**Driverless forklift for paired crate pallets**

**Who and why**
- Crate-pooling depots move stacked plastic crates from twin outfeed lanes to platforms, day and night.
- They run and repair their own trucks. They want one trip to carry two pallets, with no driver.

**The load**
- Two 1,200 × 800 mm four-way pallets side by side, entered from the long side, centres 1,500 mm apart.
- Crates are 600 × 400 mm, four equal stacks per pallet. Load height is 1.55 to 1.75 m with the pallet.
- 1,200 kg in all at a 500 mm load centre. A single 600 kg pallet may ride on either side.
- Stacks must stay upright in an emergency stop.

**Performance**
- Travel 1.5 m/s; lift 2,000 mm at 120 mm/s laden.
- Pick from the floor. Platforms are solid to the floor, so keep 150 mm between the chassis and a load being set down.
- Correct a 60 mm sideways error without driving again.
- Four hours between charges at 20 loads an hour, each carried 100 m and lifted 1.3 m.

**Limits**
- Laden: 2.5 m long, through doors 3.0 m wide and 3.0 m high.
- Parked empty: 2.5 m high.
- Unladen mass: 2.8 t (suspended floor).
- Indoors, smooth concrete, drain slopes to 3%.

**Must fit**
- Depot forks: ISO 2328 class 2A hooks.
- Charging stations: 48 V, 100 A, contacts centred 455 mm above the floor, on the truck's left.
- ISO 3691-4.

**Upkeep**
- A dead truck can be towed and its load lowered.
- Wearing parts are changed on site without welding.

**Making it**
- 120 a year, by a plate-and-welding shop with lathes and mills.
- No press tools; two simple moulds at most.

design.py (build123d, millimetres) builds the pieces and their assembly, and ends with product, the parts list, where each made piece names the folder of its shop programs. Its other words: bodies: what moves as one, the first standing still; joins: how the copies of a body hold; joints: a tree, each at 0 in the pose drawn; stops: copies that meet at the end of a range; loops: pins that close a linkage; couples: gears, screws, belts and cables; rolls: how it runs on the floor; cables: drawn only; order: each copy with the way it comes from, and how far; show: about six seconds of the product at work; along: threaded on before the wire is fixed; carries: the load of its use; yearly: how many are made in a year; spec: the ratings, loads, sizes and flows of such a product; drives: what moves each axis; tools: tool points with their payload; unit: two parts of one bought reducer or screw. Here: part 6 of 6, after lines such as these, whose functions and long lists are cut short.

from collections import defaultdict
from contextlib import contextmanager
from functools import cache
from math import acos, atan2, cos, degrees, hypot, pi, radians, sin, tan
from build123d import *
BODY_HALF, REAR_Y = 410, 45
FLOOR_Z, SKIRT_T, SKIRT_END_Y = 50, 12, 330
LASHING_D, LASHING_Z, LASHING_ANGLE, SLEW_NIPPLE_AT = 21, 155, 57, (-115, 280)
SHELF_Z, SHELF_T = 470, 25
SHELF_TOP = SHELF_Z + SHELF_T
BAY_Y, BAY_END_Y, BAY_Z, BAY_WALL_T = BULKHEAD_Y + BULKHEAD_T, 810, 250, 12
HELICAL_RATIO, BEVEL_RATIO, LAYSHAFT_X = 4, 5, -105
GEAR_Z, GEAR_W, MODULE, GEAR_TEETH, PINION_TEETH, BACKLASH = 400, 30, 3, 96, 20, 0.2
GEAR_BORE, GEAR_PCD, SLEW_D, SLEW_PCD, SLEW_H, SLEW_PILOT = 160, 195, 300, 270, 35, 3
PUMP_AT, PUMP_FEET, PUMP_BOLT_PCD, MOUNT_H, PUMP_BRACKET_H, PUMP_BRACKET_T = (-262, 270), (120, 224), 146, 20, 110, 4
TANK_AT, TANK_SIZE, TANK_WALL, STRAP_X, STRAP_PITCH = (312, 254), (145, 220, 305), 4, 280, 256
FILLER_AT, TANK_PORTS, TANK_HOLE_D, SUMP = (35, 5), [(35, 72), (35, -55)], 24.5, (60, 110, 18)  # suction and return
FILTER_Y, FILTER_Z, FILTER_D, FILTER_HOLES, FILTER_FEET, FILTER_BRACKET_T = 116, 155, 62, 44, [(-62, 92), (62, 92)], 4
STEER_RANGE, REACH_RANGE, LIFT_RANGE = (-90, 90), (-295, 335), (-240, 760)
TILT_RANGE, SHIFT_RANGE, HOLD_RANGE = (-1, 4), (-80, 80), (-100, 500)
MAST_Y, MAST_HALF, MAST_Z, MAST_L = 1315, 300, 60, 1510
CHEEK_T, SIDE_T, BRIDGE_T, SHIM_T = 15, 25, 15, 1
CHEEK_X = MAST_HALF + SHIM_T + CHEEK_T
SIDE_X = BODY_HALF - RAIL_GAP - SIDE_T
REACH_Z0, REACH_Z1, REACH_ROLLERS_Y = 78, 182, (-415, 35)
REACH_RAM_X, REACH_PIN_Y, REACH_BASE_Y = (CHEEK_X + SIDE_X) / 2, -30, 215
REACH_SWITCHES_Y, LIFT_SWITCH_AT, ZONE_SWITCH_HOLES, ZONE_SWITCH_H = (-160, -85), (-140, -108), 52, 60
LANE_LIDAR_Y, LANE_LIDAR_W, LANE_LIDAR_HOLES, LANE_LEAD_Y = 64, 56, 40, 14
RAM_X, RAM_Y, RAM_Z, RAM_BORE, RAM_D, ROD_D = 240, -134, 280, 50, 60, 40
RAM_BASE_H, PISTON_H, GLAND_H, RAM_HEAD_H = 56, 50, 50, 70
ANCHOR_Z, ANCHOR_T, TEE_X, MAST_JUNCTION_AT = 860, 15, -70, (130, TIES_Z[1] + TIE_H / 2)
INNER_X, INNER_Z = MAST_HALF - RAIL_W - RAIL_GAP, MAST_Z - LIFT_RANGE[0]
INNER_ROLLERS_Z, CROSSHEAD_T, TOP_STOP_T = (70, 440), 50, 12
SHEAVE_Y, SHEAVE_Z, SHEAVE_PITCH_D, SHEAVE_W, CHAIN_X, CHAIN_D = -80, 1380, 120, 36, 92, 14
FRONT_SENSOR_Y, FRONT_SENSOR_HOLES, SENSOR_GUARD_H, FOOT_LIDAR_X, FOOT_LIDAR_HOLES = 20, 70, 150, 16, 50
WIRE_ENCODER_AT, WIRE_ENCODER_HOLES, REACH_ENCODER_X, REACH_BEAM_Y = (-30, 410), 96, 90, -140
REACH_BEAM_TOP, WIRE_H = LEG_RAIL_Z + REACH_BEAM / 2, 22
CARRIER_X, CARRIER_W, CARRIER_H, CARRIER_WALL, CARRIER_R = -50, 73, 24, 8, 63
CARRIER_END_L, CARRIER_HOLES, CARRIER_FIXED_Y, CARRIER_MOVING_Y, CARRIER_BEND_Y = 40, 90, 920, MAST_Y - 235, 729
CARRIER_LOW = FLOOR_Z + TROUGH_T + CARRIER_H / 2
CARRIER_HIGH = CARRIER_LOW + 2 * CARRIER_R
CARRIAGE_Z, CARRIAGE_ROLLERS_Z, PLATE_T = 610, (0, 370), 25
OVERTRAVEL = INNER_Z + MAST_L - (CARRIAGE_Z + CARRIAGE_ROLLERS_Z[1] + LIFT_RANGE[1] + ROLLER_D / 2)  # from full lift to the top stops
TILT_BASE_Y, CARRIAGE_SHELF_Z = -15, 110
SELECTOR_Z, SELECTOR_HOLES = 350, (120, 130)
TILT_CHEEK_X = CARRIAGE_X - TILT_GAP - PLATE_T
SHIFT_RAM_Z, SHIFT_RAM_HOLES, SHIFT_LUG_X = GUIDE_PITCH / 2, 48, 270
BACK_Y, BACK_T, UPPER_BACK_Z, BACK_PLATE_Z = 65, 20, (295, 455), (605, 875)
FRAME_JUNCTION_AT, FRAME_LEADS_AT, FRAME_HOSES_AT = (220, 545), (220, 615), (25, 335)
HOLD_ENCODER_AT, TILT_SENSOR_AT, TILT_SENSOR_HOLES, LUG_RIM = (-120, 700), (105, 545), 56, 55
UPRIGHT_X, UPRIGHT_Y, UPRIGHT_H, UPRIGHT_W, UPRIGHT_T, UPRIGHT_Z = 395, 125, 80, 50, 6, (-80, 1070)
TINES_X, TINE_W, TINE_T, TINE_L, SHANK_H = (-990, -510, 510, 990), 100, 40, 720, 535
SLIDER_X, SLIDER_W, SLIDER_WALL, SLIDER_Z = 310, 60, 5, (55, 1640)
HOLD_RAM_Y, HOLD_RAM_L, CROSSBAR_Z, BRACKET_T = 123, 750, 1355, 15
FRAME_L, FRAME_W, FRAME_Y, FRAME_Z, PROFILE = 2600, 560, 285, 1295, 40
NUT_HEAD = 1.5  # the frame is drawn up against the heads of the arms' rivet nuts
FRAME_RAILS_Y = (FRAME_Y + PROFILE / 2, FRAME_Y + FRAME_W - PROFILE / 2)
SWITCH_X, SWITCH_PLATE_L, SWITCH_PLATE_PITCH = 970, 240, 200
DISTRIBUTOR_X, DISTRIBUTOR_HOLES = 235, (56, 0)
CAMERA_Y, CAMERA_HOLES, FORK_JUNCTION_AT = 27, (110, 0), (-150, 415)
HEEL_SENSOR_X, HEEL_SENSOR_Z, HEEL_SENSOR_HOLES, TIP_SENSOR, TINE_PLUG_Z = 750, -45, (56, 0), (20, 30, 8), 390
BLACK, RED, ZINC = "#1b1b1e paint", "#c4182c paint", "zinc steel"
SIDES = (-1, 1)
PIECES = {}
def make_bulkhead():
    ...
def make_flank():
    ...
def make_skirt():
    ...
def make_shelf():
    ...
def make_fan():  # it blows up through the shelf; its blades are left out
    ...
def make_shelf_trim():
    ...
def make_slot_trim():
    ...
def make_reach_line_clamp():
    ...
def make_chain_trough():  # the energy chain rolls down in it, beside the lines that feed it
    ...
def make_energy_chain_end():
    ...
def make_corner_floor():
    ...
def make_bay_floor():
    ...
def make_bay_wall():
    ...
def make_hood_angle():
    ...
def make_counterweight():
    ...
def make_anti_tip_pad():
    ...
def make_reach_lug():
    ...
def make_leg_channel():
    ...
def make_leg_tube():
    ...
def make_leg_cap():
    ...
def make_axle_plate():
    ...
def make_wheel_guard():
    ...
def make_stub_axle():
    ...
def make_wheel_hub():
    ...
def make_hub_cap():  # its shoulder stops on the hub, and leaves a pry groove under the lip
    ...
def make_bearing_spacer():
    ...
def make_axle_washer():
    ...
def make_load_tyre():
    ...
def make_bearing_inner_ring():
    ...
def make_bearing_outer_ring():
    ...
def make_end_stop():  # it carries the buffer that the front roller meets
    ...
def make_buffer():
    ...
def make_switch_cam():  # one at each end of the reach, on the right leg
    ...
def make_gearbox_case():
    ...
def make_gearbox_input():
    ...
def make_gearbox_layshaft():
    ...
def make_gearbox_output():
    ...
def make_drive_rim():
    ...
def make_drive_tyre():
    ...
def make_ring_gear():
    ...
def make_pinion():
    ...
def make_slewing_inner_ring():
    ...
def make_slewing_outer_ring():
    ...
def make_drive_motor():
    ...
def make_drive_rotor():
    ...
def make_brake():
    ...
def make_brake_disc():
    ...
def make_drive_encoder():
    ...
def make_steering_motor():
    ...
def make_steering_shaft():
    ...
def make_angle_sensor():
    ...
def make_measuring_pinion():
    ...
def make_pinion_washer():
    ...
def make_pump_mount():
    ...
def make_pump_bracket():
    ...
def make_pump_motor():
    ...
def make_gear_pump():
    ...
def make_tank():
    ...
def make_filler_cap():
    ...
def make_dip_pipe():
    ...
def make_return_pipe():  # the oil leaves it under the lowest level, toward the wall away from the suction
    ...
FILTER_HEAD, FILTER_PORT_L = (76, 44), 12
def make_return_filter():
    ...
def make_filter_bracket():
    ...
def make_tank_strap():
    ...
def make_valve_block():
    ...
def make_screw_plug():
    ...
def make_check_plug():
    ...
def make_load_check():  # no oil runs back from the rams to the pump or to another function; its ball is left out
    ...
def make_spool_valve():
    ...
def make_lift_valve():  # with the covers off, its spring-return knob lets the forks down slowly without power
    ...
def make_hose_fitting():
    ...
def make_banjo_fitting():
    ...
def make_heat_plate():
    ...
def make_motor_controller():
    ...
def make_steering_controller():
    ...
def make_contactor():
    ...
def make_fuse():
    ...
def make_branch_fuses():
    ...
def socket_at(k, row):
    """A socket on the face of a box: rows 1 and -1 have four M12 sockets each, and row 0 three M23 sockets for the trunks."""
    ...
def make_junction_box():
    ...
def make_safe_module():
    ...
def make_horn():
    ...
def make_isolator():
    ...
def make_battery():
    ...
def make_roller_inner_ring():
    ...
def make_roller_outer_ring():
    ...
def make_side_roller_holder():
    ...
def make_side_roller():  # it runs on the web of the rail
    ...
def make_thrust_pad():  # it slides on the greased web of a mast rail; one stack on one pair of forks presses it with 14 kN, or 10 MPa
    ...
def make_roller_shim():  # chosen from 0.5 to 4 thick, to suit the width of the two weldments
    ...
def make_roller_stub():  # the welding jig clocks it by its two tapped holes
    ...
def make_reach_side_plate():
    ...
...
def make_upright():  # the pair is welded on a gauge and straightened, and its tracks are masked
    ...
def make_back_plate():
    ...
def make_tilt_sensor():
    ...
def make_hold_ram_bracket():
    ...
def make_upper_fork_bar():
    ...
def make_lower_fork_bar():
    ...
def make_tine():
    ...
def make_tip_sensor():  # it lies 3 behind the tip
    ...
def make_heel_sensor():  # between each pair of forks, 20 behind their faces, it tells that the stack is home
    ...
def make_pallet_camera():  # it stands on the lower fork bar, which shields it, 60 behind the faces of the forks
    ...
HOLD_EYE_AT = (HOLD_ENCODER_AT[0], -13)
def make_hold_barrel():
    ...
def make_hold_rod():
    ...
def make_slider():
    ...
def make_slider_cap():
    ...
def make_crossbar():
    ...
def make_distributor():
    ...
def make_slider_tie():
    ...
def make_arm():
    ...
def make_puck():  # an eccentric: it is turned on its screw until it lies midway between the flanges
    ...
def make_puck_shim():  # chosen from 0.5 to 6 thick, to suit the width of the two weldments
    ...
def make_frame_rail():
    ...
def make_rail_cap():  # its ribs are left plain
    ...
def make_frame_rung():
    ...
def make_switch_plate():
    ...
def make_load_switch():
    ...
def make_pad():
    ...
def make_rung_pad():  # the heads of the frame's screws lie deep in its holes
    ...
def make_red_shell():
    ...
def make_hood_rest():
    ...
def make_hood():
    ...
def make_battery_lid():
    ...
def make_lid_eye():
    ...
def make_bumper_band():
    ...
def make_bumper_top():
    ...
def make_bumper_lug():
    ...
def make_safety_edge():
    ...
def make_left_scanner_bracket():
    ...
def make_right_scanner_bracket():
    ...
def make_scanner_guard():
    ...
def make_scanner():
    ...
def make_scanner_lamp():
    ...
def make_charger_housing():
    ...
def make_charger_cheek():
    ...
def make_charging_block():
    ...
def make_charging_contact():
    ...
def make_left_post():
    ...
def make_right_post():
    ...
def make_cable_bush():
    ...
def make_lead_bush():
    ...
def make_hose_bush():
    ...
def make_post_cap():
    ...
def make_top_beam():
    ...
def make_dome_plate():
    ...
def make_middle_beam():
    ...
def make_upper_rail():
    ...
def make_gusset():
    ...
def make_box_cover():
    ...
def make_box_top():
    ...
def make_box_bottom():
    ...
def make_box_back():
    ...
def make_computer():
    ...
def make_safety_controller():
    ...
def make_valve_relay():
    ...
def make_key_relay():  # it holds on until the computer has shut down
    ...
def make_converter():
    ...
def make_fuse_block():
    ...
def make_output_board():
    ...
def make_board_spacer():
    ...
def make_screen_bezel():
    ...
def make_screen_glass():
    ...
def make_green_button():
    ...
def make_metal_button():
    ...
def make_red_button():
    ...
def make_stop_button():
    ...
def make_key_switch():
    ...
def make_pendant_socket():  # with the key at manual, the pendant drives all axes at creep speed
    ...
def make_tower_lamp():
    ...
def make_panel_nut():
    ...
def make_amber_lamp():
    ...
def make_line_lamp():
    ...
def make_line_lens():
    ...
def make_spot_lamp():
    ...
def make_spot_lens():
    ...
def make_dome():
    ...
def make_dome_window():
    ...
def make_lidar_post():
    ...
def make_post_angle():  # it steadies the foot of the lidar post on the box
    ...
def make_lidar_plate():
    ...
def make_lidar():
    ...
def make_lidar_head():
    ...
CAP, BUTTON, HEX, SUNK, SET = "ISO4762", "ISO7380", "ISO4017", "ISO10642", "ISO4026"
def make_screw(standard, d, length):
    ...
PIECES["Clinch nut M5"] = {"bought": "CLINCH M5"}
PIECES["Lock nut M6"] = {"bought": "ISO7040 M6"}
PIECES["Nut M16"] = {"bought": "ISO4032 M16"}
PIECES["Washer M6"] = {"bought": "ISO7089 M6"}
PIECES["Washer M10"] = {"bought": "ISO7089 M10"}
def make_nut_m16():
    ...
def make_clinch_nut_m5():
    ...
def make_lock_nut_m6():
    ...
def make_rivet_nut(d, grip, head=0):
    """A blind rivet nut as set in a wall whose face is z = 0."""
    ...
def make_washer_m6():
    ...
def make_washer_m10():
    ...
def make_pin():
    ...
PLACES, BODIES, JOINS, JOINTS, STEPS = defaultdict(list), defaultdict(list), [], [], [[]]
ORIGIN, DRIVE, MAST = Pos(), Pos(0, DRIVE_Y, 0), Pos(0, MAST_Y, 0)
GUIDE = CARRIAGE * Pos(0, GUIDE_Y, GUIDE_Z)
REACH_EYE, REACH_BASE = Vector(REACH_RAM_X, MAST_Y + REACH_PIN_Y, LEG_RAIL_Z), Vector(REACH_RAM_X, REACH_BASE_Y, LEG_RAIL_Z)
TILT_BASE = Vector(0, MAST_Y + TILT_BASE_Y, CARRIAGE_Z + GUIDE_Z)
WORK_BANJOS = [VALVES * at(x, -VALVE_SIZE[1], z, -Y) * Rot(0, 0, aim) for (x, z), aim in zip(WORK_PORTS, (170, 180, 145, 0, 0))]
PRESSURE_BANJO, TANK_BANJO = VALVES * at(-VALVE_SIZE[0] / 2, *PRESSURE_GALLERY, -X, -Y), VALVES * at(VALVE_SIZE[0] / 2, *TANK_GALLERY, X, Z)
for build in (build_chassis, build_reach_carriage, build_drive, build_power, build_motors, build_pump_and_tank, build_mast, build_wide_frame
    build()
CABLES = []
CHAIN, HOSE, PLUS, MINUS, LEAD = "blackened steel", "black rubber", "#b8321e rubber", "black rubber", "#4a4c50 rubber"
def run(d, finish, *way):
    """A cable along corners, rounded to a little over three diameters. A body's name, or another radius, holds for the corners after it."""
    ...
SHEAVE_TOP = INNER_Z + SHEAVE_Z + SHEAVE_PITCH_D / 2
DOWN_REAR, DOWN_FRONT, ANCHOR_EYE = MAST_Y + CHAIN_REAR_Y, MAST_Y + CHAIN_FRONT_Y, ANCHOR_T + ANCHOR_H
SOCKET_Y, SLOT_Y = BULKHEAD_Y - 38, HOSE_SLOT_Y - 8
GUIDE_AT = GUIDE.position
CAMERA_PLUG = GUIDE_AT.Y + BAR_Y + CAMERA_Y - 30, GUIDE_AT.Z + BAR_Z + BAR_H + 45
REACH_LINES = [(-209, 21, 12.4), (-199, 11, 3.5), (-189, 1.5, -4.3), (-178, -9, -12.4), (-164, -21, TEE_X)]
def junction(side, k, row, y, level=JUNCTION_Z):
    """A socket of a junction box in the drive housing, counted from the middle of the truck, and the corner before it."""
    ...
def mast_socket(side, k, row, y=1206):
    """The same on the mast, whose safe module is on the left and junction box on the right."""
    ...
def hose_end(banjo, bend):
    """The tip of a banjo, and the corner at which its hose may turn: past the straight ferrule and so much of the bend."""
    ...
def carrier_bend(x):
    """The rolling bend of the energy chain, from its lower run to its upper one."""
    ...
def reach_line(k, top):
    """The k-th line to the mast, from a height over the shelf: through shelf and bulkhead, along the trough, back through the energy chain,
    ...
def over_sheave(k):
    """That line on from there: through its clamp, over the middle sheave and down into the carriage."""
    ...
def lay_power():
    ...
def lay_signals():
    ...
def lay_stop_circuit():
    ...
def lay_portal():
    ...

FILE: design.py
def lay_hoses():
    suction, back = [(TANK_AT[0] + u, TANK_AT[1] + v, SHELF_TOP + TANK_SIZE[2] + 22) for u, v in TANK_PORTS]
    pump_x = PUMP_AT[0] + 45
    run(22, HOSE, 67, suction, (*suction[:2], 892), (135, 165, 892), (135, 145, 580), (-70, 140, 580), (-150, PUMP_AT[1] - 12, 580), (pump_x, PUMP_AT[1] - 12, 580))
    run(12, HOSE, *hose_end(PRESSURE_BANJO, 10), (-135, PUMP_AT[1] + 12, 550), (pump_x, PUMP_AT[1] + 12, 550))
    filter_y, filter_z = FILTER_Y - FILTER_D / 2 - 3, SHELF_TOP + FILTER_Z
    inlet, outlet = (size / 2 + FILTER_PORT_L for size in FILTER_HEAD)
    run(12, HOSE, *hose_end(TANK_BANJO, 37), (110, 330, filter_z), (110, filter_y, filter_z), (inlet, filter_y, filter_z))  # all oil returns through the filter
    run(12, HOSE, (0, filter_y, filter_z + outlet), (0, filter_y, 740), (180, 115, 760), (240, 175, 865), (*back[:2], 865), back)
    run(9, HOSE, *hose_end(WORK_BANJOS[4], 10), (185, SLOT_Y, 592), (185, SLOT_Y, 232), (REACH_RAM_X, REACH_BASE_Y + 60, 225), (REACH_RAM_X, REACH_BASE_Y + 60, 172))
    run(9, HOSE, *hose_end(WORK_BANJOS[3], 12), (170, SLOT_Y, 560), (170, SLOT_Y, 182), (REACH_RAM_X, 440, 182), (REACH_RAM_X, REACH_BASE_Y + 661, 167))
    (x, z), ring = SLEW_NIPPLE_AT, (DRIVE * Rot(0, 0, -122) * Pos(SLEW_D / 2, 0, SHELF_Z - SLEW_H / 2)).position
    run(4, HOSE, (x, REAR_Y + SKIRT_T, z), (x, REAR_Y + 36, z), (x, REAR_Y + 36, ring.Z), ring)  # grease from the nipple in the skirt to the slewing ring
    ram_y, port_z = MAST_Y + RAM_Y, RAM_Z + PORT_Z
    run(12, HOSE, *hose_end(WORK_BANJOS[0], 12), *reach_line(4, 590), (TEE_X, ram_y, RAM_Z - TEE_TAIL))  # it ends in a swept elbow
    run(PIPE_D, ZINC, "reach", (TEE_X - 24, ram_y, port_z), (48 - RAM_X, ram_y, port_z))  # steel pipes 8 x 1 behind the hose-burst valve
    run(PIPE_D, ZINC, "reach", (TEE_X + 24, ram_y, port_z), (-30, ram_y, port_z), (0, ram_y + 24, port_z), (40, ram_y + 24, port_z), (120, ram_y, port_z), (RAM_X - 48, ram_y, port_z))
    valve_y, valve_z = DOWN_FRONT + 54, CARRIAGE_Z + SELECTOR_Z - 54
    feeds = ((9, HOSE, 3, [*hose_end(WORK_BANJOS[2], 10), (-135, 390, 640), *reach_line(3, 630)]),
             (9, HOSE, 0, [*hose_end(WORK_BANJOS[1], 80), *reach_line(0, 555)]),
             (8, LEAD, 1, ["reach", *mast_socket(1, 1, 0, 1216), (REACH_LINES[1][2], DOWN_REAR + 22, 680)]))
    for d, finish, k, way in feeds:  # to the selector valve
        run(d, finish, *way, *over_sheave(k), *[(REACH_LINES[k][2], valve_y, z) for z in (765, valve_z)])


def lay_mast():
    for s in SIDES:  # leaf chains BL534, 49 kN each, drawn as round cords
        x = s * CHAIN_X
        run(CHAIN_D, CHAIN, "reach", (x, DOWN_REAR, ANCHOR_Z + ANCHOR_EYE), "lift", SHEAVE_PITCH_D / 2, (x, DOWN_REAR, SHEAVE_TOP), (x, DOWN_FRONT, SHEAVE_TOP),
            "carriage", (x, DOWN_FRONT, CARRIAGE_Z + CARRIAGE_SHELF_Z + ANCHOR_EYE))
    for s in SIDES:
        x = CARRIER_X + s * (CARRIER_W - CARRIER_WALL) / 2
        run(CARRIER_WALL, "black plastic", (x, CARRIER_FIXED_Y - CARRIER_END_L / 2, CARRIER_LOW), *carrier_bend(x), (x, CARRIER_MOVING_Y - CARRIER_END_L / 2, CARRIER_HIGH))
    x, sensor = REACH_LINES[1][2], (TEE_X, MAST_Y + RAM_Y)
    run(8, LEAD, *junction(-1, 1, 0, 400), (-235, 408, 600), *reach_line(1, 590), 27, (x, sensor[1], 350), (x, sensor[1] + 20, 410), *mast_socket(1, 0, 0, 1214)[::-1])
    run(6, LEAD, "reach", *mast_socket(1, 2, 0), (160, 1206, 625), (100, 1160, 640), (-100, 1160, 640), (-130, 1206, 625), *mast_socket(-1, 1, 0)[::-1])  # on to the safe module
    run(5, LEAD, "reach", *mast_socket(1, 1, -1), (10, 1190, 350), (10, 1190, 195), (REACH_ENCODER_X - 36, 1190, 195))
    run(5, LEAD, "reach", *mast_socket(1, 2, -1, 1212), (100, 1143, 440), (-340, 1143, 440), (-340, 1200, WIRE_ENCODER_AT[1]), (-340, MAST_Y + WIRE_ENCODER_AT[0] - 36, WIRE_ENCODER_AT[1]))
    run(5, LEAD, "reach", *mast_socket(-1, 0, -1, 1198), (*sensor, 440), (*sensor, RAM_Z + TEE_H + PRESSURE_SENSOR_H))
    run(5, LEAD, "reach", *mast_socket(-1, 2, -1), (LIFT_SWITCH_AT[0], MAST_Y + LIFT_SWITCH_AT[1], RAM_Z + ZONE_SWITCH_H + 10))

    def behind_ram(k, row, x, z):
        """From the safe module down between the ties, and out to the side."""
        start = mast_socket(-1, k, row, 1206 + 6 * row)
        down = start[1][0] + 5 * row
        return ["reach", *start, (down, start[1][1], z + 40), (down, 1143, z), (x, 1143, z)]

    for s, foot, lane in zip(SIDES, ((3, 1), (0, 1)), ((3, -1), (1, -1))):
        x, hole_y, low = s * (REACH_RAM_X + FOOT_LIDAR_X), MAST_Y + LANE_LEAD_Y, REACH_Z0 + BRIDGE_T + 18
        run(5, LEAD, *behind_ram(*foot, x, 380), (x, 1250, 300), (x, MAST_Y + FRONT_SENSOR_Y - 32, 300))
        x = s * REACH_RAM_X
        run(5, LEAD, *behind_ram(*lane, x, 404), (x, 1250, 210), (x, hole_y, 210), (x, hole_y, low), (x, MAST_Y + LANE_LIDAR_Y - LANE_LIDAR_W / 2, low))
    for k, y in enumerate(REACH_SWITCHES_Y, 1):
        x = SIDE_X + SIDE_T / 2
        run(5, LEAD, *behind_ram(k, 1, x, 380 + 8 * k), (x, MAST_Y + y, 300), (x, MAST_Y + y, REACH_Z1 + ZONE_SWITCH_H + 10))
    wire, wire_z = (-CHEEK_X - WIRE_H, MAST_Y + WIRE_ENCODER_AT[0]), REACH_BEAM_TOP + WIRE_H  # the draw-wires of lift and reach
    run(1, "steel", "reach", (*wire, WIRE_ENCODER_AT[1] + 50), "lift", (*wire, INNER_Z + MAST_L + TOP_STOP_T + 8))
    run(1, "steel", (REACH_ENCODER_X, BAY_Y + WIRE_EYE_H, wire_z), "reach", (REACH_ENCODER_X, MAST_Y + REACH_BEAM_Y - 50, wire_z))


def lay_carriage():
    valve_z, back_y, (hole_x, hole_z) = CARRIAGE_Z + SELECTOR_Z, MAST_Y + 50, FRAME_HOSES_AT
    hole_z, ram_y = hole_z + GUIDE_AT.Z, GUIDE_AT.Y + HOLD_RAM_Y
    for s, y in zip(SIDES, (45, 90)):
        run(8, HOSE, "carriage", (s * 45, 1345, valve_z - 54), (s * 45, 1345, 800), "tilt barrel", (0, TILT_BASE.Y + y, 725), (0, TILT_BASE.Y + y, TILT_BASE.Z + 48))
        x = s * (TILT_CHEEK_X - 40)
        run(8, HOSE, "carriage", (s * 30, back_y, valve_z - 32), (s * 30, 1412, valve_z - 32), "tilt", (x, GUIDE_AT.Y, 925), (x, GUIDE_AT.Y, GUIDE_AT.Z + SHIFT_RAM_Z + 54))
    sensor_z = GUIDE_AT.Z + SHIFT_RAM_Z - 47
    run(5, LEAD, "carriage", (15, back_y, valve_z - 36), (15, 1408, valve_z - 36), "tilt", (0, 1415, sensor_z), (0, GUIDE_AT.Y - 28, sensor_z))  # the side shift's position
    through = lambda u, v: ("carriage", (u, back_y, valve_z - 15 + v), (u, 1400, valve_z - 15 + v), (u - 55, 1445, valve_z - 15 + v), "shift", (hole_x + u, 1505, hole_z + v), (hole_x + u, ram_y - 4, hole_z + v))
    for u, z in ((-9, 60), (9, HOLD_RAM_L - 40)):
        z += GUIDE_AT.Z + HOLD_RAM_Z
        run(8, HOSE, *through(u, 4), (74 + u, ram_y, hole_z + 100), (74 + u, ram_y, z), (34, ram_y, z))
    box_y, (box_x, box_z) = GUIDE_AT.Y + BACK_Y + BACK_T - 46, FRAME_JUNCTION_AT
    socket = lambda k, row, out=30: [(box_x + socket_at(k, row)[0], y, GUIDE_AT.Z + box_z + socket_at(k, row)[1]) for y in (box_y, box_y - out)]
    run(7, LEAD, "carriage", (0, back_y, valve_z - 28), (0, 1400, valve_z - 28), (-60, 1450, 936), "shift", (-10, 1518, 945), (-10, 1518, 1105), *socket(0, 0)[::-1])
    fork_y, (fork_x, fork_z) = GUIDE_AT.Y + BACK_Y + BACK_T + 38, FORK_JUNCTION_AT
    fork_socket = lambda k, row: [(fork_x + socket_at(k, row)[0], y, GUIDE_AT.Z + fork_z + socket_at(k, row)[1]) for y in (fork_y, fork_y + 26 + 7 * row)]
    run(7, LEAD, "shift", *socket(1, 0, 50), (fork_x, 1480, 1150), (fork_x, fork_y + 26, 1130), *fork_socket(1, 0)[::-1])  # from box to box
    run(5, LEAD, "shift", *fork_socket(3, -1), (-117, 1605, 860), (-20, 1605, CAMERA_PLUG[1]), (-20, *CAMERA_PLUG))  # the pallet camera's supply
    shank_y, plug_z = GUIDE_AT.Y + TINE_Y, GUIDE_AT.Z + TINE_Z + TINE_PLUG_Z
    ends = sorted([[(x, shank_y - 12, plug_z)] for x in TINES_X] + [[(s * HEEL_SENSOR_X, shank_y + 12, z) for z in (plug_z, GUIDE_AT.Z + BAR_TOP + HEEL_SENSOR_Z - 22)] for s in SIDES])
    for port, lane, end in zip(((0, 1), (0, -1), (1, -1), (2, -1), (2, 1), (3, 1)), (1660, 1667, 1674, 1674, 1667, 1660), ends):  # under the upper fork bar to the tip and heel sensors
        start, low = fork_socket(*port), plug_z + 8 - 3 * port[1]
        down = start[1][0] + 3 * port[1]
        run(4, LEAD, "shift", *start, (down, start[1][1], low), (down, lane, low), (end[0][0], lane, plug_z), *end)
    tilt_x, tilt_z = TILT_SENSOR_AT[0], GUIDE_AT.Z + TILT_SENSOR_AT[1]
    run(5, LEAD, "shift", *socket(0, 1), (tilt_x, box_y - 30, tilt_z), (tilt_x, box_y, tilt_z))
    top, hole_z = GUIDE_AT.Z + FRAME_Z + PROFILE, GUIDE_AT.Z + FRAME_LEADS_AT[1]
    wire_x, wire_y, wire_z = HOLD_ENCODER_AT[0], GUIDE_AT.Y + BACK_Y + BACK_T + WIRE_H, GUIDE_AT.Z + HOLD_ENCODER_AT[1]  # the hold-down's encoder and its draw-wire
    run(5, LEAD, "shift", *socket(3, 1), (box_x, box_y - 22, hole_z - 6), (box_x, 1580, hole_z - 6), (120, 1625, hole_z), (-40, 1625, hole_z), (wire_x, wire_y, hole_z), (wire_x, wire_y, wire_z - 36))
    run(1, "steel", "shift", (wire_x, wire_y, wire_z + 50), "hold-down", (wire_x, GUIDE_AT.Y + UPRIGHT_Y + HOLD_EYE_AT[1], GUIDE_AT.Z + CROSSBAR_Z - WIRE_EYE_H))
    near, far = GUIDE_AT.Y + FRAME_RAILS_Y[0] + 55, GUIDE_AT.Y + FRAME_RAILS_Y[1] - 55
    for s, k in zip(SIDES, (1, 2)):  # coiled leads to the load switches
        x, gland_y, gland_z = box_x + 4 * s, GUIDE_AT.Y + UPRIGHT_Y + 18, GUIDE_AT.Z + CROSSBAR_Z + SLIDER_W + 16
        inlet, outlet = s * (DISTRIBUTOR_X - 10), s * (DISTRIBUTOR_X + 10)
        run(5, LEAD, "shift", *socket(k, 1), (x, box_y - 30, hole_z), (x, 1592, hole_z), (x, 1640, 1400), "hold-down", (x, 1640, top - 80), (x, 1640, gland_z - 30),
            (inlet, 1640, gland_z), (inlet, gland_y, gland_z))
        run(5, LEAD, "hold-down", (outlet, gland_y, gland_z), (outlet, 1650, gland_z), (s * 370, near - 50, top + 72), (s * 480, near, top + 8), (s * 830, near, top + 8),
            (s * 895, near, top + 30), (s * (SWITCH_X - 40), near, top + 30))
        run(5, LEAD, "hold-down", (s * (SWITCH_X - 40), near + 16, top + 22), (s * 820, near + 50, top + 5), (s * 820, far - 50, top + 5), (s * (SWITCH_X - 40), far - 16, top + 22))


for lay in (lay_power, lay_signals, lay_stop_circuit, lay_portal, lay_hoses, lay_mast, lay_carriage):
    lay()

if __name__ == "__main__":
    assembly = Compound(children=[
        *[place * make_bulkhead() for place in PLACES["Bulkhead"]],  # Bulkhead
        *[place * make_flank() for place in PLACES["Flank"]],  # Flank
        *[place * make_chain_trough() for place in PLACES["Chain trough"]],  # Chain trough
        *[place * make_skirt() for place in PLACES["Skirt"]],  # Skirt
        *[place * make_bumper_lug() for place in PLACES["Bumper lug"]],  # Bumper lug
        *[place * make_corner_floor() for place in PLACES["Corner floor"]],  # Corner floor
        *[place * make_reach_lug() for place in PLACES["Reach lug"]],  # Reach lug
        *[place * make_shelf() for place in PLACES["Shelf"]],  # Shelf
        *[place * make_bay_floor() for place in PLACES["Bay floor"]],  # Bay floor
        *[place * make_bay_wall() for place in PLACES["Bay wall"]],  # Bay wall
        *[place * make_hood_angle() for place in PLACES["Hood angle"]],  # Hood angle
        *[place * make_leg_channel() for place in PLACES["Leg channel"]],  # Leg channel
        *[place * make_leg_tube() for place in PLACES["Leg tube"]],  # Leg tube
        *[place * make_leg_cap() for place in PLACES["Leg cap"]],  # Leg cap
        *[place * make_axle_plate() for place in PLACES["Axle plate"]],  # Axle plate
        *[place * make_stub_axle() for place in PLACES["Stub axle"]],  # Stub axle
        *[place * make_wheel_guard() for place in PLACES["Wheel guard"]],  # Wheel guard
        *[place * make_switch_cam() for place in PLACES["Switch cam"]],  # Switch cam
        *[place * make_counterweight() for place in PLACES["Counterweight"]],  # Counterweight
        *[place * make_screw(HEX, 20, 55) for place in PLACES["Hex bolt M20x55"]],  # Hex bolt M20x55
        *[place * make_anti_tip_pad() for place in PLACES["Anti-tip pad"]],  # Anti-tip pad
        *[place * make_screw(CAP, 12, 35) for place in PLACES["Cap screw M12x35"]],  # Cap screw M12x35
        *[place * make_wheel_hub() for place in PLACES["Wheel hub"]],  # Wheel hub
        *[place * make_load_tyre() for place in PLACES["Load tyre"]],  # Load tyre
        *[place * make_bearing_inner_ring() for place in PLACES["Bearing inner ring"]],  # Bearing inner ring
        *[place * make_bearing_outer_ring() for place in PLACES["Bearing outer ring"]],  # Bearing outer ring
        *[place * make_bearing_spacer() for place in PLACES["Bearing spacer"]],  # Bearing spacer
        *[place * make_axle_washer() for place in PLACES["Axle washer"]],  # Axle washer
        *[place * make_screw(SUNK, 10, 30) for place in PLACES["Countersunk screw M10x30"]],  # Countersunk screw M10x30
        *[place * make_hub_cap() for place in PLACES["Hub cap"]],  # Hub cap
        *[place * make_shelf_trim() for place in PLACES["Shelf trim"]],  # Shelf trim
        *[place * make_slot_trim() for place in PLACES["Slot trim"]],  # Slot trim
        *[place * make_hose_bush() for place in PLACES["Hose bush"]],  # Hose bush
        *[place * make_cable_bush() for place in PLACES["Cable bush"]],  # Cable bush
        *[place * make_reach_line_clamp() for place in PLACES["Reach line clamp"]],  # Reach line clamp
        *[place * make_screw(CAP, 6, 30) for place in PLACES["Cap screw M6x30"]],  # Cap screw M6x30
        *[place * make_buffer() for place in PLACES["Buffer"]],  # Buffer
        *[place * make_wire_eye() for place in PLACES["Wire eye"]],  # Wire eye
        *[place * make_energy_chain_end() for place in PLACES["Energy chain end"]],  # Energy chain end
        *[place * make_screw(CAP, 6, 10) for place in PLACES["Cap screw M6x10"]],  # Cap screw M6x10
        *[place * make_reach_beam() for place in PLACES["Reach beam"]],  # Reach beam
        *[place * make_chain_arm() for place in PLACES["Chain arm"]],  # Chain arm
        *[place * make_reach_cheek() for place in PLACES["Reach cheek"]],  # Reach cheek
        *[place * make_reach_bridge() for place in PLACES["Reach bridge"]],  # Reach bridge

        *[place * make_reach_side_plate() for place in PLACES["Reach side plate"]],  # Reach side plate
        *[place * make_roller_stub() for place in PLACES["Roller stub"]],  # Roller stub
        *[place * make_reach_barrel() for place in PLACES["Reach barrel"]],  # Reach barrel
        *[place * make_reach_rod() for place in PLACES["Reach rod"]],  # Reach rod
        *[place * make_pin() for place in PLACES["Pin"]],  # Pin
        *[place * make_screw(SET, 8, 16) for place in PLACES["Set screw M8x16"]],  # Set screw M8x16
        *[place * make_roller_inner_ring() for place in PLACES["Roller inner ring"]],  # Roller inner ring
        *[place * make_roller_outer_ring() for place in PLACES["Roller outer ring"]],  # Roller outer ring
        *[place * make_roller_shim() for place in PLACES["Roller shim"]],  # Roller shim
        *[place * make_side_roller_holder() for place in PLACES["Side roller holder"]],  # Side roller holder
        *[place * make_side_roller() for place in PLACES["Side roller"]],  # Side roller
        *[place * make_screw(CAP, 4, 25) for place in PLACES["Cap screw M4x25"]],  # Cap screw M4x25
        *[place * make_lane_lidar() for place in PLACES["Lane lidar"]],  # Lane lidar
        *[place * make_screw(BUTTON, 5, 25) for place in PLACES["Button screw M5x25"]],  # Button screw M5x25
        *[place * make_zone_switch() for place in PLACES["Zone switch"]],  # Zone switch
        *[place * make_screw(CAP, 5, 16) for place in PLACES["Cap screw M5x16"]],  # Cap screw M5x16
        *[place * make_wire_encoder() for place in PLACES["Wire encoder"]],  # Wire encoder
        *[place * make_screw(CAP, 6, 12) for place in PLACES["Cap screw M6x12"]],  # Cap screw M6x12
        *[place * make_screw(CAP, 6, 16) for place in PLACES["Cap screw M6x16"]],  # Cap screw M6x16
        *[place * make_end_stop() for place in PLACES["End stop"]],  # End stop
        *[place * make_screw(HEX, 12, 55) for place in PLACES["Hex bolt M12x55"]],  # Hex bolt M12x55
        *[place * make_gearbox_case() for place in PLACES["Gearbox case"]],  # Gearbox case
        *[place * make_gearbox_input() for place in PLACES["Gearbox input"]],  # Gearbox input
        *[place * make_gearbox_layshaft() for place in PLACES["Gearbox layshaft"]],  # Gearbox layshaft
        *[place * make_gearbox_output() for place in PLACES["Gearbox output"]],  # Gearbox output
        *[place * make_drive_rim() for place in PLACES["Drive rim"]],  # Drive rim
        *[place * make_drive_tyre() for place in PLACES["Drive tyre"]],  # Drive tyre
        *[place * make_screw(CAP, 12, 30) for place in PLACES["Cap screw M12x30"]],  # Cap screw M12x30
        *[place * make_ring_gear() for place in PLACES["Ring gear"]],  # Ring gear
        *[place * make_slewing_inner_ring() for place in PLACES["Slewing inner ring"]],  # Slewing inner ring
        *[place * make_slewing_outer_ring() for place in PLACES["Slewing outer ring"]],  # Slewing outer ring
        *[place * make_screw(CAP, 10, 65) for place in PLACES["Cap screw M10x65"]],  # Cap screw M10x65
        *[place * make_screw(CAP, 12, 45) for place in PLACES["Cap screw M12x45"]],  # Cap screw M12x45
        *[place * make_grease_nipple() for place in PLACES["Grease nipple"]],  # Grease nipple
        *[place * make_heat_plate() for place in PLACES["Heat plate"]],  # Heat plate
        *[place * make_screw(CAP, 8, 25) for place in PLACES["Cap screw M8x25"]],  # Cap screw M8x25
        *[place * make_motor_controller() for place in PLACES["Motor controller"]],  # Motor controller
        *[place * make_screw(CAP, 6, 20) for place in PLACES["Cap screw M6x20"]],  # Cap screw M6x20
        *[place * make_junction_box() for place in PLACES["Junction box"]],  # Junction box
        *[place * make_safe_module() for place in PLACES["Safe module"]],  # Safe module
        *[place * make_steering_controller() for place in PLACES["Steering controller"]],  # Steering controller
        *[place * make_contactor() for place in PLACES["Contactor"]],  # Contactor
        *[place * make_screw(CAP, 5, 12) for place in PLACES["Cap screw M5x12"]],  # Cap screw M5x12
        *[place * make_fuse() for place in PLACES["Fuse"]],  # Fuse
        *[place * make_branch_fuses() for place in PLACES["Branch fuses"]],  # Branch fuses
        *[place * make_horn() for place in PLACES["Horn"]],  # Horn
        *[place * make_valve_block() for place in PLACES["Valve block"]],  # Valve block
        *[place * make_load_check() for place in PLACES["Load check"]],  # Load check
        *[place * make_check_plug() for place in PLACES["Check plug"]],  # Check plug
        *[place * make_screw_plug() for place in PLACES["Screw plug"]],  # Screw plug
        *[place * make_lift_valve() for place in PLACES["Lift valve"]],  # Lift valve
        *[place * make_spool_valve() for place in PLACES["Spool valve"]],  # Spool valve
        *[place * make_banjo_fitting() for place in PLACES["Banjo fitting"]],  # Banjo fitting
        *[place * make_screw(CAP, 8, 100) for place in PLACES["Cap screw M8x100"]],  # Cap screw M8x100
        *[place * make_drive_motor() for place in PLACES["Drive motor"]],  # Drive motor
        *[place * make_drive_rotor() for place in PLACES["Drive rotor"]],  # Drive rotor
        *[place * make_screw(CAP, 10, 35) for place in PLACES["Cap screw M10x35"]],  # Cap screw M10x35
        *[place * make_brake() for place in PLACES["Brake"]],  # Brake
        *[place * make_brake_disc() for place in PLACES["Brake disc"]],  # Brake disc
        *[place * make_screw(CAP, 8, 70) for place in PLACES["Cap screw M8x70"]],  # Cap screw M8x70
        *[place * make_drive_encoder() for place in PLACES["Drive encoder"]],  # Drive encoder
        *[place * make_screw(CAP, 4, 12) for place in PLACES["Cap screw M4x12"]],  # Cap screw M4x12
        *[place * make_steering_motor() for place in PLACES["Steering motor"]],  # Steering motor
        *[place * make_steering_shaft() for place in PLACES["Steering shaft"]],  # Steering shaft
        *[place * make_screw(CAP, 8, 30) for place in PLACES["Cap screw M8x30"]],  # Cap screw M8x30
        *[place * make_pinion() for place in PLACES["Pinion"]],  # Pinion
        *[place * make_pinion_washer() for place in PLACES["Pinion washer"]],  # Pinion washer
        *[place * make_screw(CAP, 8, 20) for place in PLACES["Cap screw M8x20"]],  # Cap screw M8x20
        *[place * make_angle_sensor() for place in PLACES["Angle sensor"]],  # Angle sensor
        *[place * make_measuring_pinion() for place in PLACES["Measuring pinion"]],  # Measuring pinion
        *[place * make_pump_mount() for place in PLACES["Pump mount"]],  # Pump mount
        *[place * make_pump_bracket() for place in PLACES["Pump bracket"]],  # Pump bracket
        *[place * make_pump_motor() for place in PLACES["Pump motor"]],  # Pump motor
        *[place * make_gear_pump() for place in PLACES["Gear pump"]],  # Gear pump
        *[place * make_screw(CAP, 8, 110) for place in PLACES["Cap screw M8x110"]],  # Cap screw M8x110
        *[place * make_screw(CAP, 8, 16) for place in PLACES["Cap screw M8x16"]],  # Cap screw M8x16
        *[place * make_screw(CAP, 8, 12) for place in PLACES["Cap screw M8x12"]],  # Cap screw M8x12
        *[place * make_tank() for place in PLACES["Tank"]],  # Tank
        *[place * make_dip_pipe() for place in PLACES["Dip pipe"]],  # Dip pipe
        *[place * make_return_pipe() for place in PLACES["Return pipe"]],  # Return pipe
        *[place * make_filler_cap() for place in PLACES["Filler cap"]],  # Filler cap
        *[place * make_tank_strap() for place in PLACES["Tank strap"]],  # Tank strap
        *[place * make_filter_bracket() for place in PLACES["Filter bracket"]],  # Filter bracket
        *[place * make_return_filter() for place in PLACES["Return filter"]],  # Return filter
        *[place * make_fan() for place in PLACES["Fan"]],  # Fan
        *[place * make_screw(CAP, 4, 45) for place in PLACES["Cap screw M4x45"]],  # Cap screw M4x45
        *[place * make_battery() for place in PLACES["Battery"]],  # Battery
        *[place * make_screw(BUTTON, 10, 30) for place in PLACES["Button screw M10x30"]],  # Button screw M10x30
        *[place * make_outer_rail() for place in PLACES["Outer rail"]],  # Outer rail
        *[place * make_mast_tie() for place in PLACES["Mast tie"]],  # Mast tie
        *[place * make_ram_foot_plate() for place in PLACES["Ram foot plate"]],  # Ram foot plate
        *[place * make_anchor_plate() for place in PLACES["Anchor plate"]],  # Anchor plate
        *[place * make_mast_line_clamp() for place in PLACES["Mast line clamp"]],  # Mast line clamp
        *[place * make_hose_tee() for place in PLACES["Hose tee"]],  # Hose tee
        *[place * make_pressure_sensor() for place in PLACES["Pressure sensor"]],  # Pressure sensor
        *[place * make_ram_tube() for place in PLACES["Ram tube"]],  # Ram tube
        *[place * make_ram_base() for place in PLACES["Ram base"]],  # Ram base
        *[place * make_ram_head() for place in PLACES["Ram head"]],  # Ram head
        *[place * make_breather() for place in PLACES["Breather"]],  # Breather
        *[place * make_piston() for place in PLACES["Piston"]],  # Piston
        *[place * make_piston_seal() for place in PLACES["Piston seal"]],  # Piston seal
        *[place * make_wear_ring() for place in PLACES["Wear ring"]],  # Wear ring
        *[place * make_ram_rod() for place in PLACES["Ram rod"]],  # Ram rod
        *[place * make_gland() for place in PLACES["Gland"]],  # Gland
        *[place * make_wiper() for place in PLACES["Wiper"]],  # Wiper
        *[place * make_screw(CAP, 12, 40) for place in PLACES["Cap screw M12x40"]],  # Cap screw M12x40
        *[place * make_hose_fitting() for place in PLACES["Hose fitting"]],  # Hose fitting
        *[place * make_nut_m16() for place in PLACES["Nut M16"]],  # Nut M16
        *[place * make_chain_anchor() for place in PLACES["Chain anchor"]],  # Chain anchor
        *[place * make_inner_tie() for place in PLACES["Inner tie"]],  # Inner tie
        *[place * make_inner_rail() for place in PLACES["Inner rail"]],  # Inner rail
        *[place * make_crosshead() for place in PLACES["Crosshead"]],  # Crosshead
        *[place * make_carriage_stop() for place in PLACES["Carriage stop"]],  # Carriage stop
        *[place * make_wire_arm() for place in PLACES["Wire arm"]],  # Wire arm
        *[place * make_chain_lug() for place in PLACES["Chain lug"]],  # Chain lug
        *[place * make_sheave_stub() for place in PLACES["Sheave stub"]],  # Sheave stub
        *[place * make_chain_keeper() for place in PLACES["Chain keeper"]],  # Chain keeper
        *[place * make_thrust_pad() for place in PLACES["Thrust pad"]],  # Thrust pad
        *[place * make_sheave() for place in PLACES["Sheave"]],  # Sheave
        *[place * make_hose_lug() for place in PLACES["Hose lug"]],  # Hose lug
        *[place * make_hose_sheave() for place in PLACES["Hose sheave"]],  # Hose sheave
        *[place * make_screw(CAP, 12, 70) for place in PLACES["Cap screw M12x70"]],  # Cap screw M12x70
        *[place * make_carriage_back() for place in PLACES["Carriage back"]],  # Carriage back
        *[place * make_tilt_lug() for place in PLACES["Tilt lug"]],  # Tilt lug
        *[place * make_carriage_shelf() for place in PLACES["Carriage shelf"]],  # Carriage shelf
        *[place * make_carriage_plate() for place in PLACES["Carriage plate"]],  # Carriage plate
        *[place * make_carriage_front() for place in PLACES["Carriage front"]],  # Carriage front
        *[place * make_bush() for place in PLACES["Bush"]],  # Bush
        *[place * make_tilt_barrel() for place in PLACES["Tilt barrel"]],  # Tilt barrel
        *[place * make_tilt_rod() for place in PLACES["Tilt rod"]],  # Tilt rod
        *[place * make_selector_valve() for place in PLACES["Selector valve"]],  # Selector valve
        *[place * make_screw(CAP, 6, 25) for place in PLACES["Cap screw M6x25"]],  # Cap screw M6x25
        *[place * make_mast_shim() for place in PLACES["Mast shim"]],  # Mast shim
        *[place * make_screw(HEX, 12, 30) for place in PLACES["Hex bolt M12x30"]],  # Hex bolt M12x30
        *[place * make_shear_pin() for place in PLACES["Shear pin"]],  # Shear pin
        *[place * make_sensor_guard() for place in PLACES["Sensor guard"]],  # Sensor guard
        *[place * make_lead_bush() for place in PLACES["Lead bush"]],  # Lead bush
        *[place * make_foot_lidar() for place in PLACES["Foot lidar"]],  # Foot lidar
        *[place * make_screw(BUTTON, 5, 12) for place in PLACES["Button screw M5x12"]],  # Button screw M5x12
        *[place * make_shift_barrel() for place in PLACES["Shift barrel"]],  # Shift barrel
        *[place * make_shift_rod() for place in PLACES["Shift rod"]],  # Shift rod
        *[place * make_dowel() for place in PLACES["Dowel"]],  # Dowel
        *[place * make_tilt_cheek() for place in PLACES["Tilt cheek"]],  # Tilt cheek
        *[place * make_thrust_washer() for place in PLACES["Thrust washer"]],  # Thrust washer
        *[place * make_upper_back_bar() for place in PLACES["Upper back bar"]],  # Upper back bar
        *[place * make_shift_lug() for place in PLACES["Shift lug"]],  # Shift lug
        *[place * make_lower_back_bar() for place in PLACES["Lower back bar"]],  # Lower back bar
        *[place * make_hold_ram_bracket() for place in PLACES["Hold ram bracket"]],  # Hold ram bracket
        *[place * make_upright() for place in PLACES["Upright"]],  # Upright
        *[place * make_back_plate() for place in PLACES["Back plate"]],  # Back plate
        *[place * make_upper_fork_bar() for place in PLACES["Upper fork bar"]],  # Upper fork bar
        *[place * make_lower_fork_bar() for place in PLACES["Lower fork bar"]],  # Lower fork bar
        *[place * make_tilt_sensor() for place in PLACES["Tilt sensor"]],  # Tilt sensor
        *[place * make_guide_rod() for place in PLACES["Guide rod"]],  # Guide rod
        *[place * make_screw(CAP, 8, 40) for place in PLACES["Cap screw M8x40"]],  # Cap screw M8x40
        *[place * make_screw(SET, 12, 20) for place in PLACES["Set screw M12x20"]],  # Set screw M12x20
        *[place * make_tine() for place in PLACES["Tine"]],  # Tine
        *[place * make_tip_sensor() for place in PLACES["Tip sensor"]],  # Tip sensor
        *[place * make_screw(BUTTON, 8, 35) for place in PLACES["Button screw M8x35"]],  # Button screw M8x35
        *[place * make_pallet_camera() for place in PLACES["Pallet camera"]],  # Pallet camera
        *[place * make_heel_sensor() for place in PLACES["Heel sensor"]],  # Heel sensor
        *[place * make_hold_barrel() for place in PLACES["Hold barrel"]],  # Hold barrel
        *[place * make_hold_rod() for place in PLACES["Hold rod"]],  # Hold rod
        *[place * make_screw(CAP, 10, 30) for place in PLACES["Cap screw M10x30"]],  # Cap screw M10x30
        *[place * make_crossbar() for place in PLACES["Crossbar"]],  # Crossbar
        *[place * make_slider() for place in PLACES["Slider"]],  # Slider
        *[place * make_slider_tie() for place in PLACES["Slider tie"]],  # Slider tie
        *[place * make_slider_cap() for place in PLACES["Slider cap"]],  # Slider cap
        *[place * make_arm() for place in PLACES["Arm"]],  # Arm
        *[place * make_distributor() for place in PLACES["Distributor"]],  # Distributor
        *[place * make_screw(CAP, 5, 10) for place in PLACES["Cap screw M5x10"]],  # Cap screw M5x10
        *[place * make_rivet_nut(8, 5, NUT_HEAD) for place in PLACES["Flanged rivet nut M8 grip 5"]],  # Flanged rivet nut M8 grip 5
        *[place * make_rivet_nut(10, 5) for place in PLACES["Rivet nut M10 grip 5"]],  # Rivet nut M10 grip 5
        *[place * make_puck_shim() for place in PLACES["Puck shim"]],  # Puck shim
        *[place * make_puck() for place in PLACES["Puck"]],  # Puck
        *[place * make_washer_m10() for place in PLACES["Washer M10"]],  # Washer M10
        *[place * make_screw(CAP, 10, 50) for place in PLACES["Cap screw M10x50"]],  # Cap screw M10x50
        *[place * make_screw(CAP, 10, 20) for place in PLACES["Cap screw M10x20"]],  # Cap screw M10x20
        *[place * make_frame_rail() for place in PLACES["Frame rail"]],  # Frame rail
        *[place * make_frame_rung() for place in PLACES["Frame rung"]],  # Frame rung
        *[place * make_screw(BUTTON, 6, 60) for place in PLACES["Button screw M6x60"]],  # Button screw M6x60
        *[place * make_switch_plate() for place in PLACES["Switch plate"]],  # Switch plate
        *[place * make_screw(CAP, 5, 20) for place in PLACES["Cap screw M5x20"]],  # Cap screw M5x20
        *[place * make_load_switch() for place in PLACES["Load switch"]],  # Load switch
        *[place * make_rail_cap() for place in PLACES["Rail cap"]],  # Rail cap
        *[place * make_pad() for place in PLACES["Pad"]],  # Pad
        *[place * make_rung_pad() for place in PLACES["Rung pad"]],  # Rung pad
        *[place * make_screw(BUTTON, 8, 60) for place in PLACES["Button screw M8x60"]],  # Button screw M8x60
        *[place * make_top_beam() for place in PLACES["Top beam"]],  # Top beam
        *[place * make_left_post() for place in PLACES["Left post"]],  # Left post
        *[place * make_middle_beam() for place in PLACES["Middle beam"]],  # Middle beam
        *[place * make_upper_rail() for place in PLACES["Upper rail"]],  # Upper rail
        *[place * make_right_post() for place in PLACES["Right post"]],  # Right post
        *[place * make_dome_plate() for place in PLACES["Dome plate"]],  # Dome plate
        *[place * make_post_cap() for place in PLACES["Post cap"]],  # Post cap
        *[place * make_rivet_nut(8, 4) for place in PLACES["Rivet nut M8 grip 4"]],  # Rivet nut M8 grip 4
        *[place * make_rivet_nut(5, 4) for place in PLACES["Rivet nut M5 grip 4"]],  # Rivet nut M5 grip 4
        *[place * make_rivet_nut(6, 4) for place in PLACES["Rivet nut M6 grip 4"]],  # Rivet nut M6 grip 4
        *[place * make_gusset() for place in PLACES["Gusset"]],  # Gusset
        *[place * make_screw(BUTTON, 8, 20) for place in PLACES["Button screw M8x20"]],  # Button screw M8x20
        *[place * make_screw(BUTTON, 8, 12) for place in PLACES["Button screw M8x12"]],  # Button screw M8x12
        *[place * make_screw(CAP, 12, 20) for place in PLACES["Cap screw M12x20"]],  # Cap screw M12x20
        *[place * make_box_back() for place in PLACES["Box back"]],  # Box back
        *[place * make_clinch_nut_m5() for place in PLACES["Clinch nut M5"]],  # Clinch nut M5
        *[place * make_computer() for place in PLACES["Computer"]],  # Computer
        *[place * make_safety_controller() for place in PLACES["Safety controller"]],  # Safety controller
        *[place * make_converter() for place in PLACES["Converter"]],  # Converter
        *[place * make_fuse_block() for place in PLACES["Fuse block"]],  # Fuse block
        *[place * make_valve_relay() for place in PLACES["Valve relay"]],  # Valve relay
        *[place * make_key_relay() for place in PLACES["Key relay"]],  # Key relay
        *[place * make_board_spacer() for place in PLACES["Board spacer"]],  # Board spacer
        *[place * make_output_board() for place in PLACES["Output board"]],  # Output board
        *[place * make_screw(CAP, 3, 6) for place in PLACES["Cap screw M3x6"]],  # Cap screw M3x6
        *[place * make_box_cover() for place in PLACES["Box cover"]],  # Box cover
        *[place * make_box_top() for place in PLACES["Box top"]],  # Box top
        *[place * make_box_bottom() for place in PLACES["Box bottom"]],  # Box bottom
        *[place * make_amber_lamp() for place in PLACES["Amber lamp"]],  # Amber lamp
        *[place * make_screw(CAP, 4, 10) for place in PLACES["Cap screw M4x10"]],  # Cap screw M4x10
        *[place * make_stop_button() for place in PLACES["Stop button"]],  # Stop button
        *[place * make_panel_nut() for place in PLACES["Panel nut"]],  # Panel nut
        *[place * make_green_button() for place in PLACES["Green button"]],  # Green button
        *[place * make_key_switch() for place in PLACES["Key switch"]],  # Key switch
        *[place * make_pendant_socket() for place in PLACES["Pendant socket"]],  # Pendant socket
        *[place * make_red_button() for place in PLACES["Red button"]],  # Red button
        *[place * make_metal_button() for place in PLACES["Metal button"]],  # Metal button
        *[place * make_tower_lamp() for place in PLACES["Tower lamp"]],  # Tower lamp
        *[place * make_screen_bezel() for place in PLACES["Screen bezel"]],  # Screen bezel
        *[place * make_screen_glass() for place in PLACES["Screen glass"]],  # Screen glass
        *[place * make_screw(BUTTON, 5, 8) for place in PLACES["Button screw M5x8"]],  # Button screw M5x8
        *[place * make_lidar_post() for place in PLACES["Lidar post"]],  # Lidar post
        *[place * make_lidar_plate() for place in PLACES["Lidar plate"]],  # Lidar plate
        *[place * make_screw(BUTTON, 6, 25) for place in PLACES["Button screw M6x25"]],  # Button screw M6x25
        *[place * make_lidar() for place in PLACES["Lidar"]],  # Lidar
        *[place * make_lidar_head() for place in PLACES["Lidar head"]],  # Lidar head
        *[place * make_post_angle() for place in PLACES["Post angle"]],  # Post angle
        *[place * make_screw(BUTTON, 8, 16) for place in PLACES["Button screw M8x16"]],  # Button screw M8x16
        *[place * make_line_lamp() for place in PLACES["Line lamp"]],  # Line lamp
        *[place * make_line_lens() for place in PLACES["Line lens"]],  # Line lens
        *[place * make_spot_lamp() for place in PLACES["Spot lamp"]],  # Spot lamp
        *[place * make_spot_lens() for place in PLACES["Spot lens"]],  # Spot lens
        *[place * make_dome() for place in PLACES["Dome"]],  # Dome
        *[place * make_dome_window() for place in PLACES["Dome window"]],  # Dome window
        *[place * make_battery_lid() for place in PLACES["Battery lid"]],  # Battery lid
        *[place * make_lid_eye() for place in PLACES["Lid eye"]],  # Lid eye
        *[place * make_lock_nut_m6() for place in PLACES["Lock nut M6"]],  # Lock nut M6
        *[place * make_screw(BUTTON, 6, 12) for place in PLACES["Button screw M6x12"]],  # Button screw M6x12
        *[place * make_hood() for place in PLACES["Hood"]],  # Hood
        *[place * make_washer_m6() for place in PLACES["Washer M6"]],  # Washer M6
        *[place * make_screw(BUTTON, 6, 16) for place in PLACES["Button screw M6x16"]],  # Button screw M6x16
        *[place * make_red_shell() for place in PLACES["Red shell"]],  # Red shell
        *[place * make_hood_rest() for place in PLACES["Hood rest"]],  # Hood rest
        *[place * make_bumper_band() for place in PLACES["Bumper band"]],  # Bumper band
        *[place * make_bumper_top() for place in PLACES["Bumper top"]],  # Bumper top
        *[place * make_safety_edge() for place in PLACES["Safety edge"]],  # Safety edge
        *[place * make_left_scanner_bracket() for place in PLACES["Left scanner bracket"]],  # Left scanner bracket
        *[place * make_scanner_guard() for place in PLACES["Scanner guard"]],  # Scanner guard
        *[place * make_scanner() for place in PLACES["Scanner"]],  # Scanner
        *[place * make_scanner_lamp() for place in PLACES["Scanner lamp"]],  # Scanner lamp
        *[place * make_right_scanner_bracket() for place in PLACES["Right scanner bracket"]],  # Right scanner bracket
        *[place * make_charger_housing() for place in PLACES["Charger housing"]],  # Charger housing
        *[place * make_charger_cheek() for place in PLACES["Charger cheek"]],  # Charger cheek
        *[place * make_charging_block() for place in PLACES["Charging block"]],  # Charging block
        *[place * make_charging_contact() for place in PLACES["Charging contact"]],  # Charging contact
        *[place * make_isolator() for place in PLACES["Isolator"]],  # Isolator
    ])

TOOL_POINT = GUIDE * Pos(0, TINE_Y + TINE_T + 500, TINE_Z + TINE_T)
product = {
    "name": "Driverless reach stacker with a wide four-fork frame and crate hold-down",
    "yearly": 120,
    "pieces": PIECES,
    "bodies": dict(BODIES),
    "joins": JOINS,
    "joints": JOINTS,
    "loops": [{"between": ["tilt rod", "tilt"], "at": list(GUIDE.position), "axis": [1, 0, 0]}, {"between": ["reach rod", "reach"], "at": list(REACH_EYE), "axis": [1, 0, 0]}],
    "stops": [
        {"joint": "reach", "at": REACH_RANGE[0], "between": ["Mast tie-1", "Buffer-1"]},
        {"joint": "reach", "at": REACH_RANGE[1], "between": [BODIES["front left reach roller"][0], "Buffer-3"]},
        {"joint": "lift", "at": LIFT_RANGE[0], "between": ["Piston-1", "Ram base-1"]},
        {"joint": "lift", "at": LIFT_RANGE[1], "between": ["Piston-1", "Gland-1"]},
        {"joint": "carriage", "at": LIFT_RANGE[1] + OVERTRAVEL, "between": [BODIES["upper left carriage roller"][0], "Carriage stop-1"]},
        *[{"joint": "shift", "at": end, "between": ["Shift rod-1", "Shift barrel-1"]} for end in SHIFT_RANGE],
        *[{"joint": "hold-down", "at": end, "between": ["Hold rod-1", "Hold barrel-1"]} for end in HOLD_RANGE],
    ],
    "couples": [
        {"follows": "layshaft", "drive": "drive", "ratio": BEVEL_RATIO, "between": ["Gearbox layshaft-1", "Gearbox output-1"], "unit": True},
        {"follows": "rotor", "drive": "layshaft", "ratio": -HELICAL_RATIO, "between": ["Gearbox input-1", "Gearbox layshaft-1"], "unit": True},
        {"follows": "pinion", "drive": "steer", "ratio": -GEAR_TEETH / PINION_TEETH, "between": ["Pinion-1", "Ring gear-1"]},
        {"follows": "measuring pinion", "drive": "steer", "ratio": -GEAR_TEETH / PINION_TEETH, "between": ["Measuring pinion-1", "Ring gear-1"]},
        {"follows": "carriage", "drive": "lift", "ratio": 1, "cable": True},
    ],
    "rolls": {"along": [0, 1, 0], "wheels": [["drive", "Drive tyre-1"], ["left wheel", "Load tyre-1"], ["right wheel", "Load tyre-2"]], "driven_by": "drive"},

    "drives": [
        {"joint": "drive", "by": ["Drive motor-1", "Drive rotor-1"], "rated": 540, "peak": 1100, "speed": 500, "brake": True, "with": "steer"},
        {"joint": "steer", "by": ["Steering motor-1", "Steering shaft-1"], "rated": 400, "peak": 640, "speed": 60},  # 2 Nm at 2400 rpm, 240:1
        {"joint": "reach", "by": ["Reach barrel-1", "Reach rod-1"], "rated": 10000, "peak": 11800, "speed": 150, "brake": True},
        {"joint": "lift", "by": ["Ram tube-1", "Ram rod-1"], "rated": 48000, "peak": 49000, "speed": 60, "brake": True},
        {"joint": "tilt", "by": ["Tilt barrel-1", "Tilt rod-1"], "rated": 12000, "peak": 13400, "speed": 2, "brake": True},
        {"joint": "shift", "by": ["Shift barrel-1", "Shift rod-1"], "rated": 15000, "peak": 15700, "speed": 50, "brake": True},
        {"joint": "hold-down", "by": ["Hold barrel-1", "Hold rod-1"], "rated": 1500, "peak": 3000, "speed": 80, "brake": True},
    ],
    "tools": [{"on": "Tine-1", "at": list(TOOL_POINT.position), "payload_kg": 1200}],
    "carries": [{"on": ["Tine-1", "Tine-2", "Tine-3", "Tine-4"], "newtons": 12000}],
    # Rails: 48 V, 300 A from the battery through the isolator, the fuse and two contactors in series to the drive and pump controllers, and by a
    # 40 A fuse to the steering controller; 48 V by a 15 A fuse and two cores of 4 mm2 in the right post to the key relay, and on to the converter and,
    # by a 2 A fuse, to the controllers' key inputs, which precharge them; 48 V, 100 A from the charging block to the battery's own charge port.
    # 24 V, 15 A from the converter to the fuse block: output board 10 A, safety controller with the two lower safe modules 5 A, computer 4 A, mast and
    # forks 4 A, fans 2 A. 24 V, 7 A from the board's inlet out through the valve relay and back to its valve rail.
    # The key works the key relay, so that nothing draws current when it is off. Every lug on a 48 V stud has a rubber boot.
    # Drive motor and encoder: the right motor controller, by three phases and a lead. Pump motor and its sensor: the left one.
    # Steering motor and encoder: the steering controller. The three controllers and the battery hang on the CAN bus of the computer, by the right trunk.
    # The six valve coils, whose current is regulated, and the selector's two: the output board's valve rail, by the left trunk. Horn and lamps: its other rail.
    # Fans: the upper junction boxes.
    # Safety controller, inputs: stop buttons, buttons, key and the pendant's enabling switch; by the two lower safe modules, scanners, safety edge, steering
    # angle sensor, the drive encoder's second output and the contactors' mirror contacts; by the mast's safe module, foot lidars, lane lidars, zone switches
    # and pressure sensor; and, on the same safe bus, the wire encoders of lift and reach.
    # Its outputs: both contactors, the brake (24 V, 2 A) and the valve relay. A stop cuts all four, so the brake closes and the lift's seat valve
    # shuts whatever the computer or the board does; a contact that has stuck bars the reset.
    # It allows more than 0.3 m/s only drive end first, with the mast retracted and the forks under 545. It allows the wide frame below the top of the
    # wheel guards only at full reach, and no retracting from there. A zone switch that disagrees with its encoder is a stop.
    # The pressure sensor ends lifting at 110% of the rated load, and lowering when the forks come to rest and the chains slacken.
    # The scanners look 100 high, over the bumper and along the legs. The lane lidars look 145 high, between the legs and on past their tips, for a person
    # who lies there. The foot lidars look over the legs at the strips beside the load wheels.
    # The cable in the energy chain has twelve cores on an M23 socket: supply, CAN, safe bus, selector coils and two spare. It feeds the mast's junction box,
    # and goes on over the middle sheave to selector valve, side shift sensor and the wide frame's two boxes: tilt sensor, hold-down encoder and load
    # switches on one; tip sensors, heel sensors and the pallet camera's supply on the other. A covered tip, or a stack at the heel, ends reaching and driving.
    # Pallet camera (by an Ethernet cable of its own), lidar, dome, screen and pendant: the computer.
    # It drives with lifted pallets only when both load switches over each pallet that a heel sensor sees have tripped.
    "cables": CABLES,
    "order": STEPS[0],
    "show": [
        {"move": {"drive": -200, "hold-down": 400}, "seconds": 1.2},
        {"move": {"reach": REACH_RANGE[1], "shift": 60}, "seconds": 1},
        {"move": {"lift": -230}, "seconds": 1},
        {"move": {"hold-down": 0}, "seconds": 0.6},
        {"move": {"lift": 500, "tilt": 3}, "seconds": 1.2},
        {"move": {"reach": REACH_RANGE[0], "shift": 0}, "seconds": 1},
        {"move": {"steer": 70, "lift": 0, "tilt": 0}, "seconds": 1},
        {"move": {"steer": 0, "reach": 0, "drive": 0}, "seconds": 1},
    ],
    "spec": {
        "grams": 2475000,
        "volts": 48,
        "loads": [{"in": "Ram tube-1", "bar": 150}],
        "flows": [{"of": "oil", "bar": 150, "in": [45 - RAM_X, MAST_Y + RAM_Y, RAM_Z + PORT_Z], "out": [-RAM_X, MAST_Y + RAM_Y, RAM_Z + RAM_BASE_H + 20], "bore": 5}],
    },
}
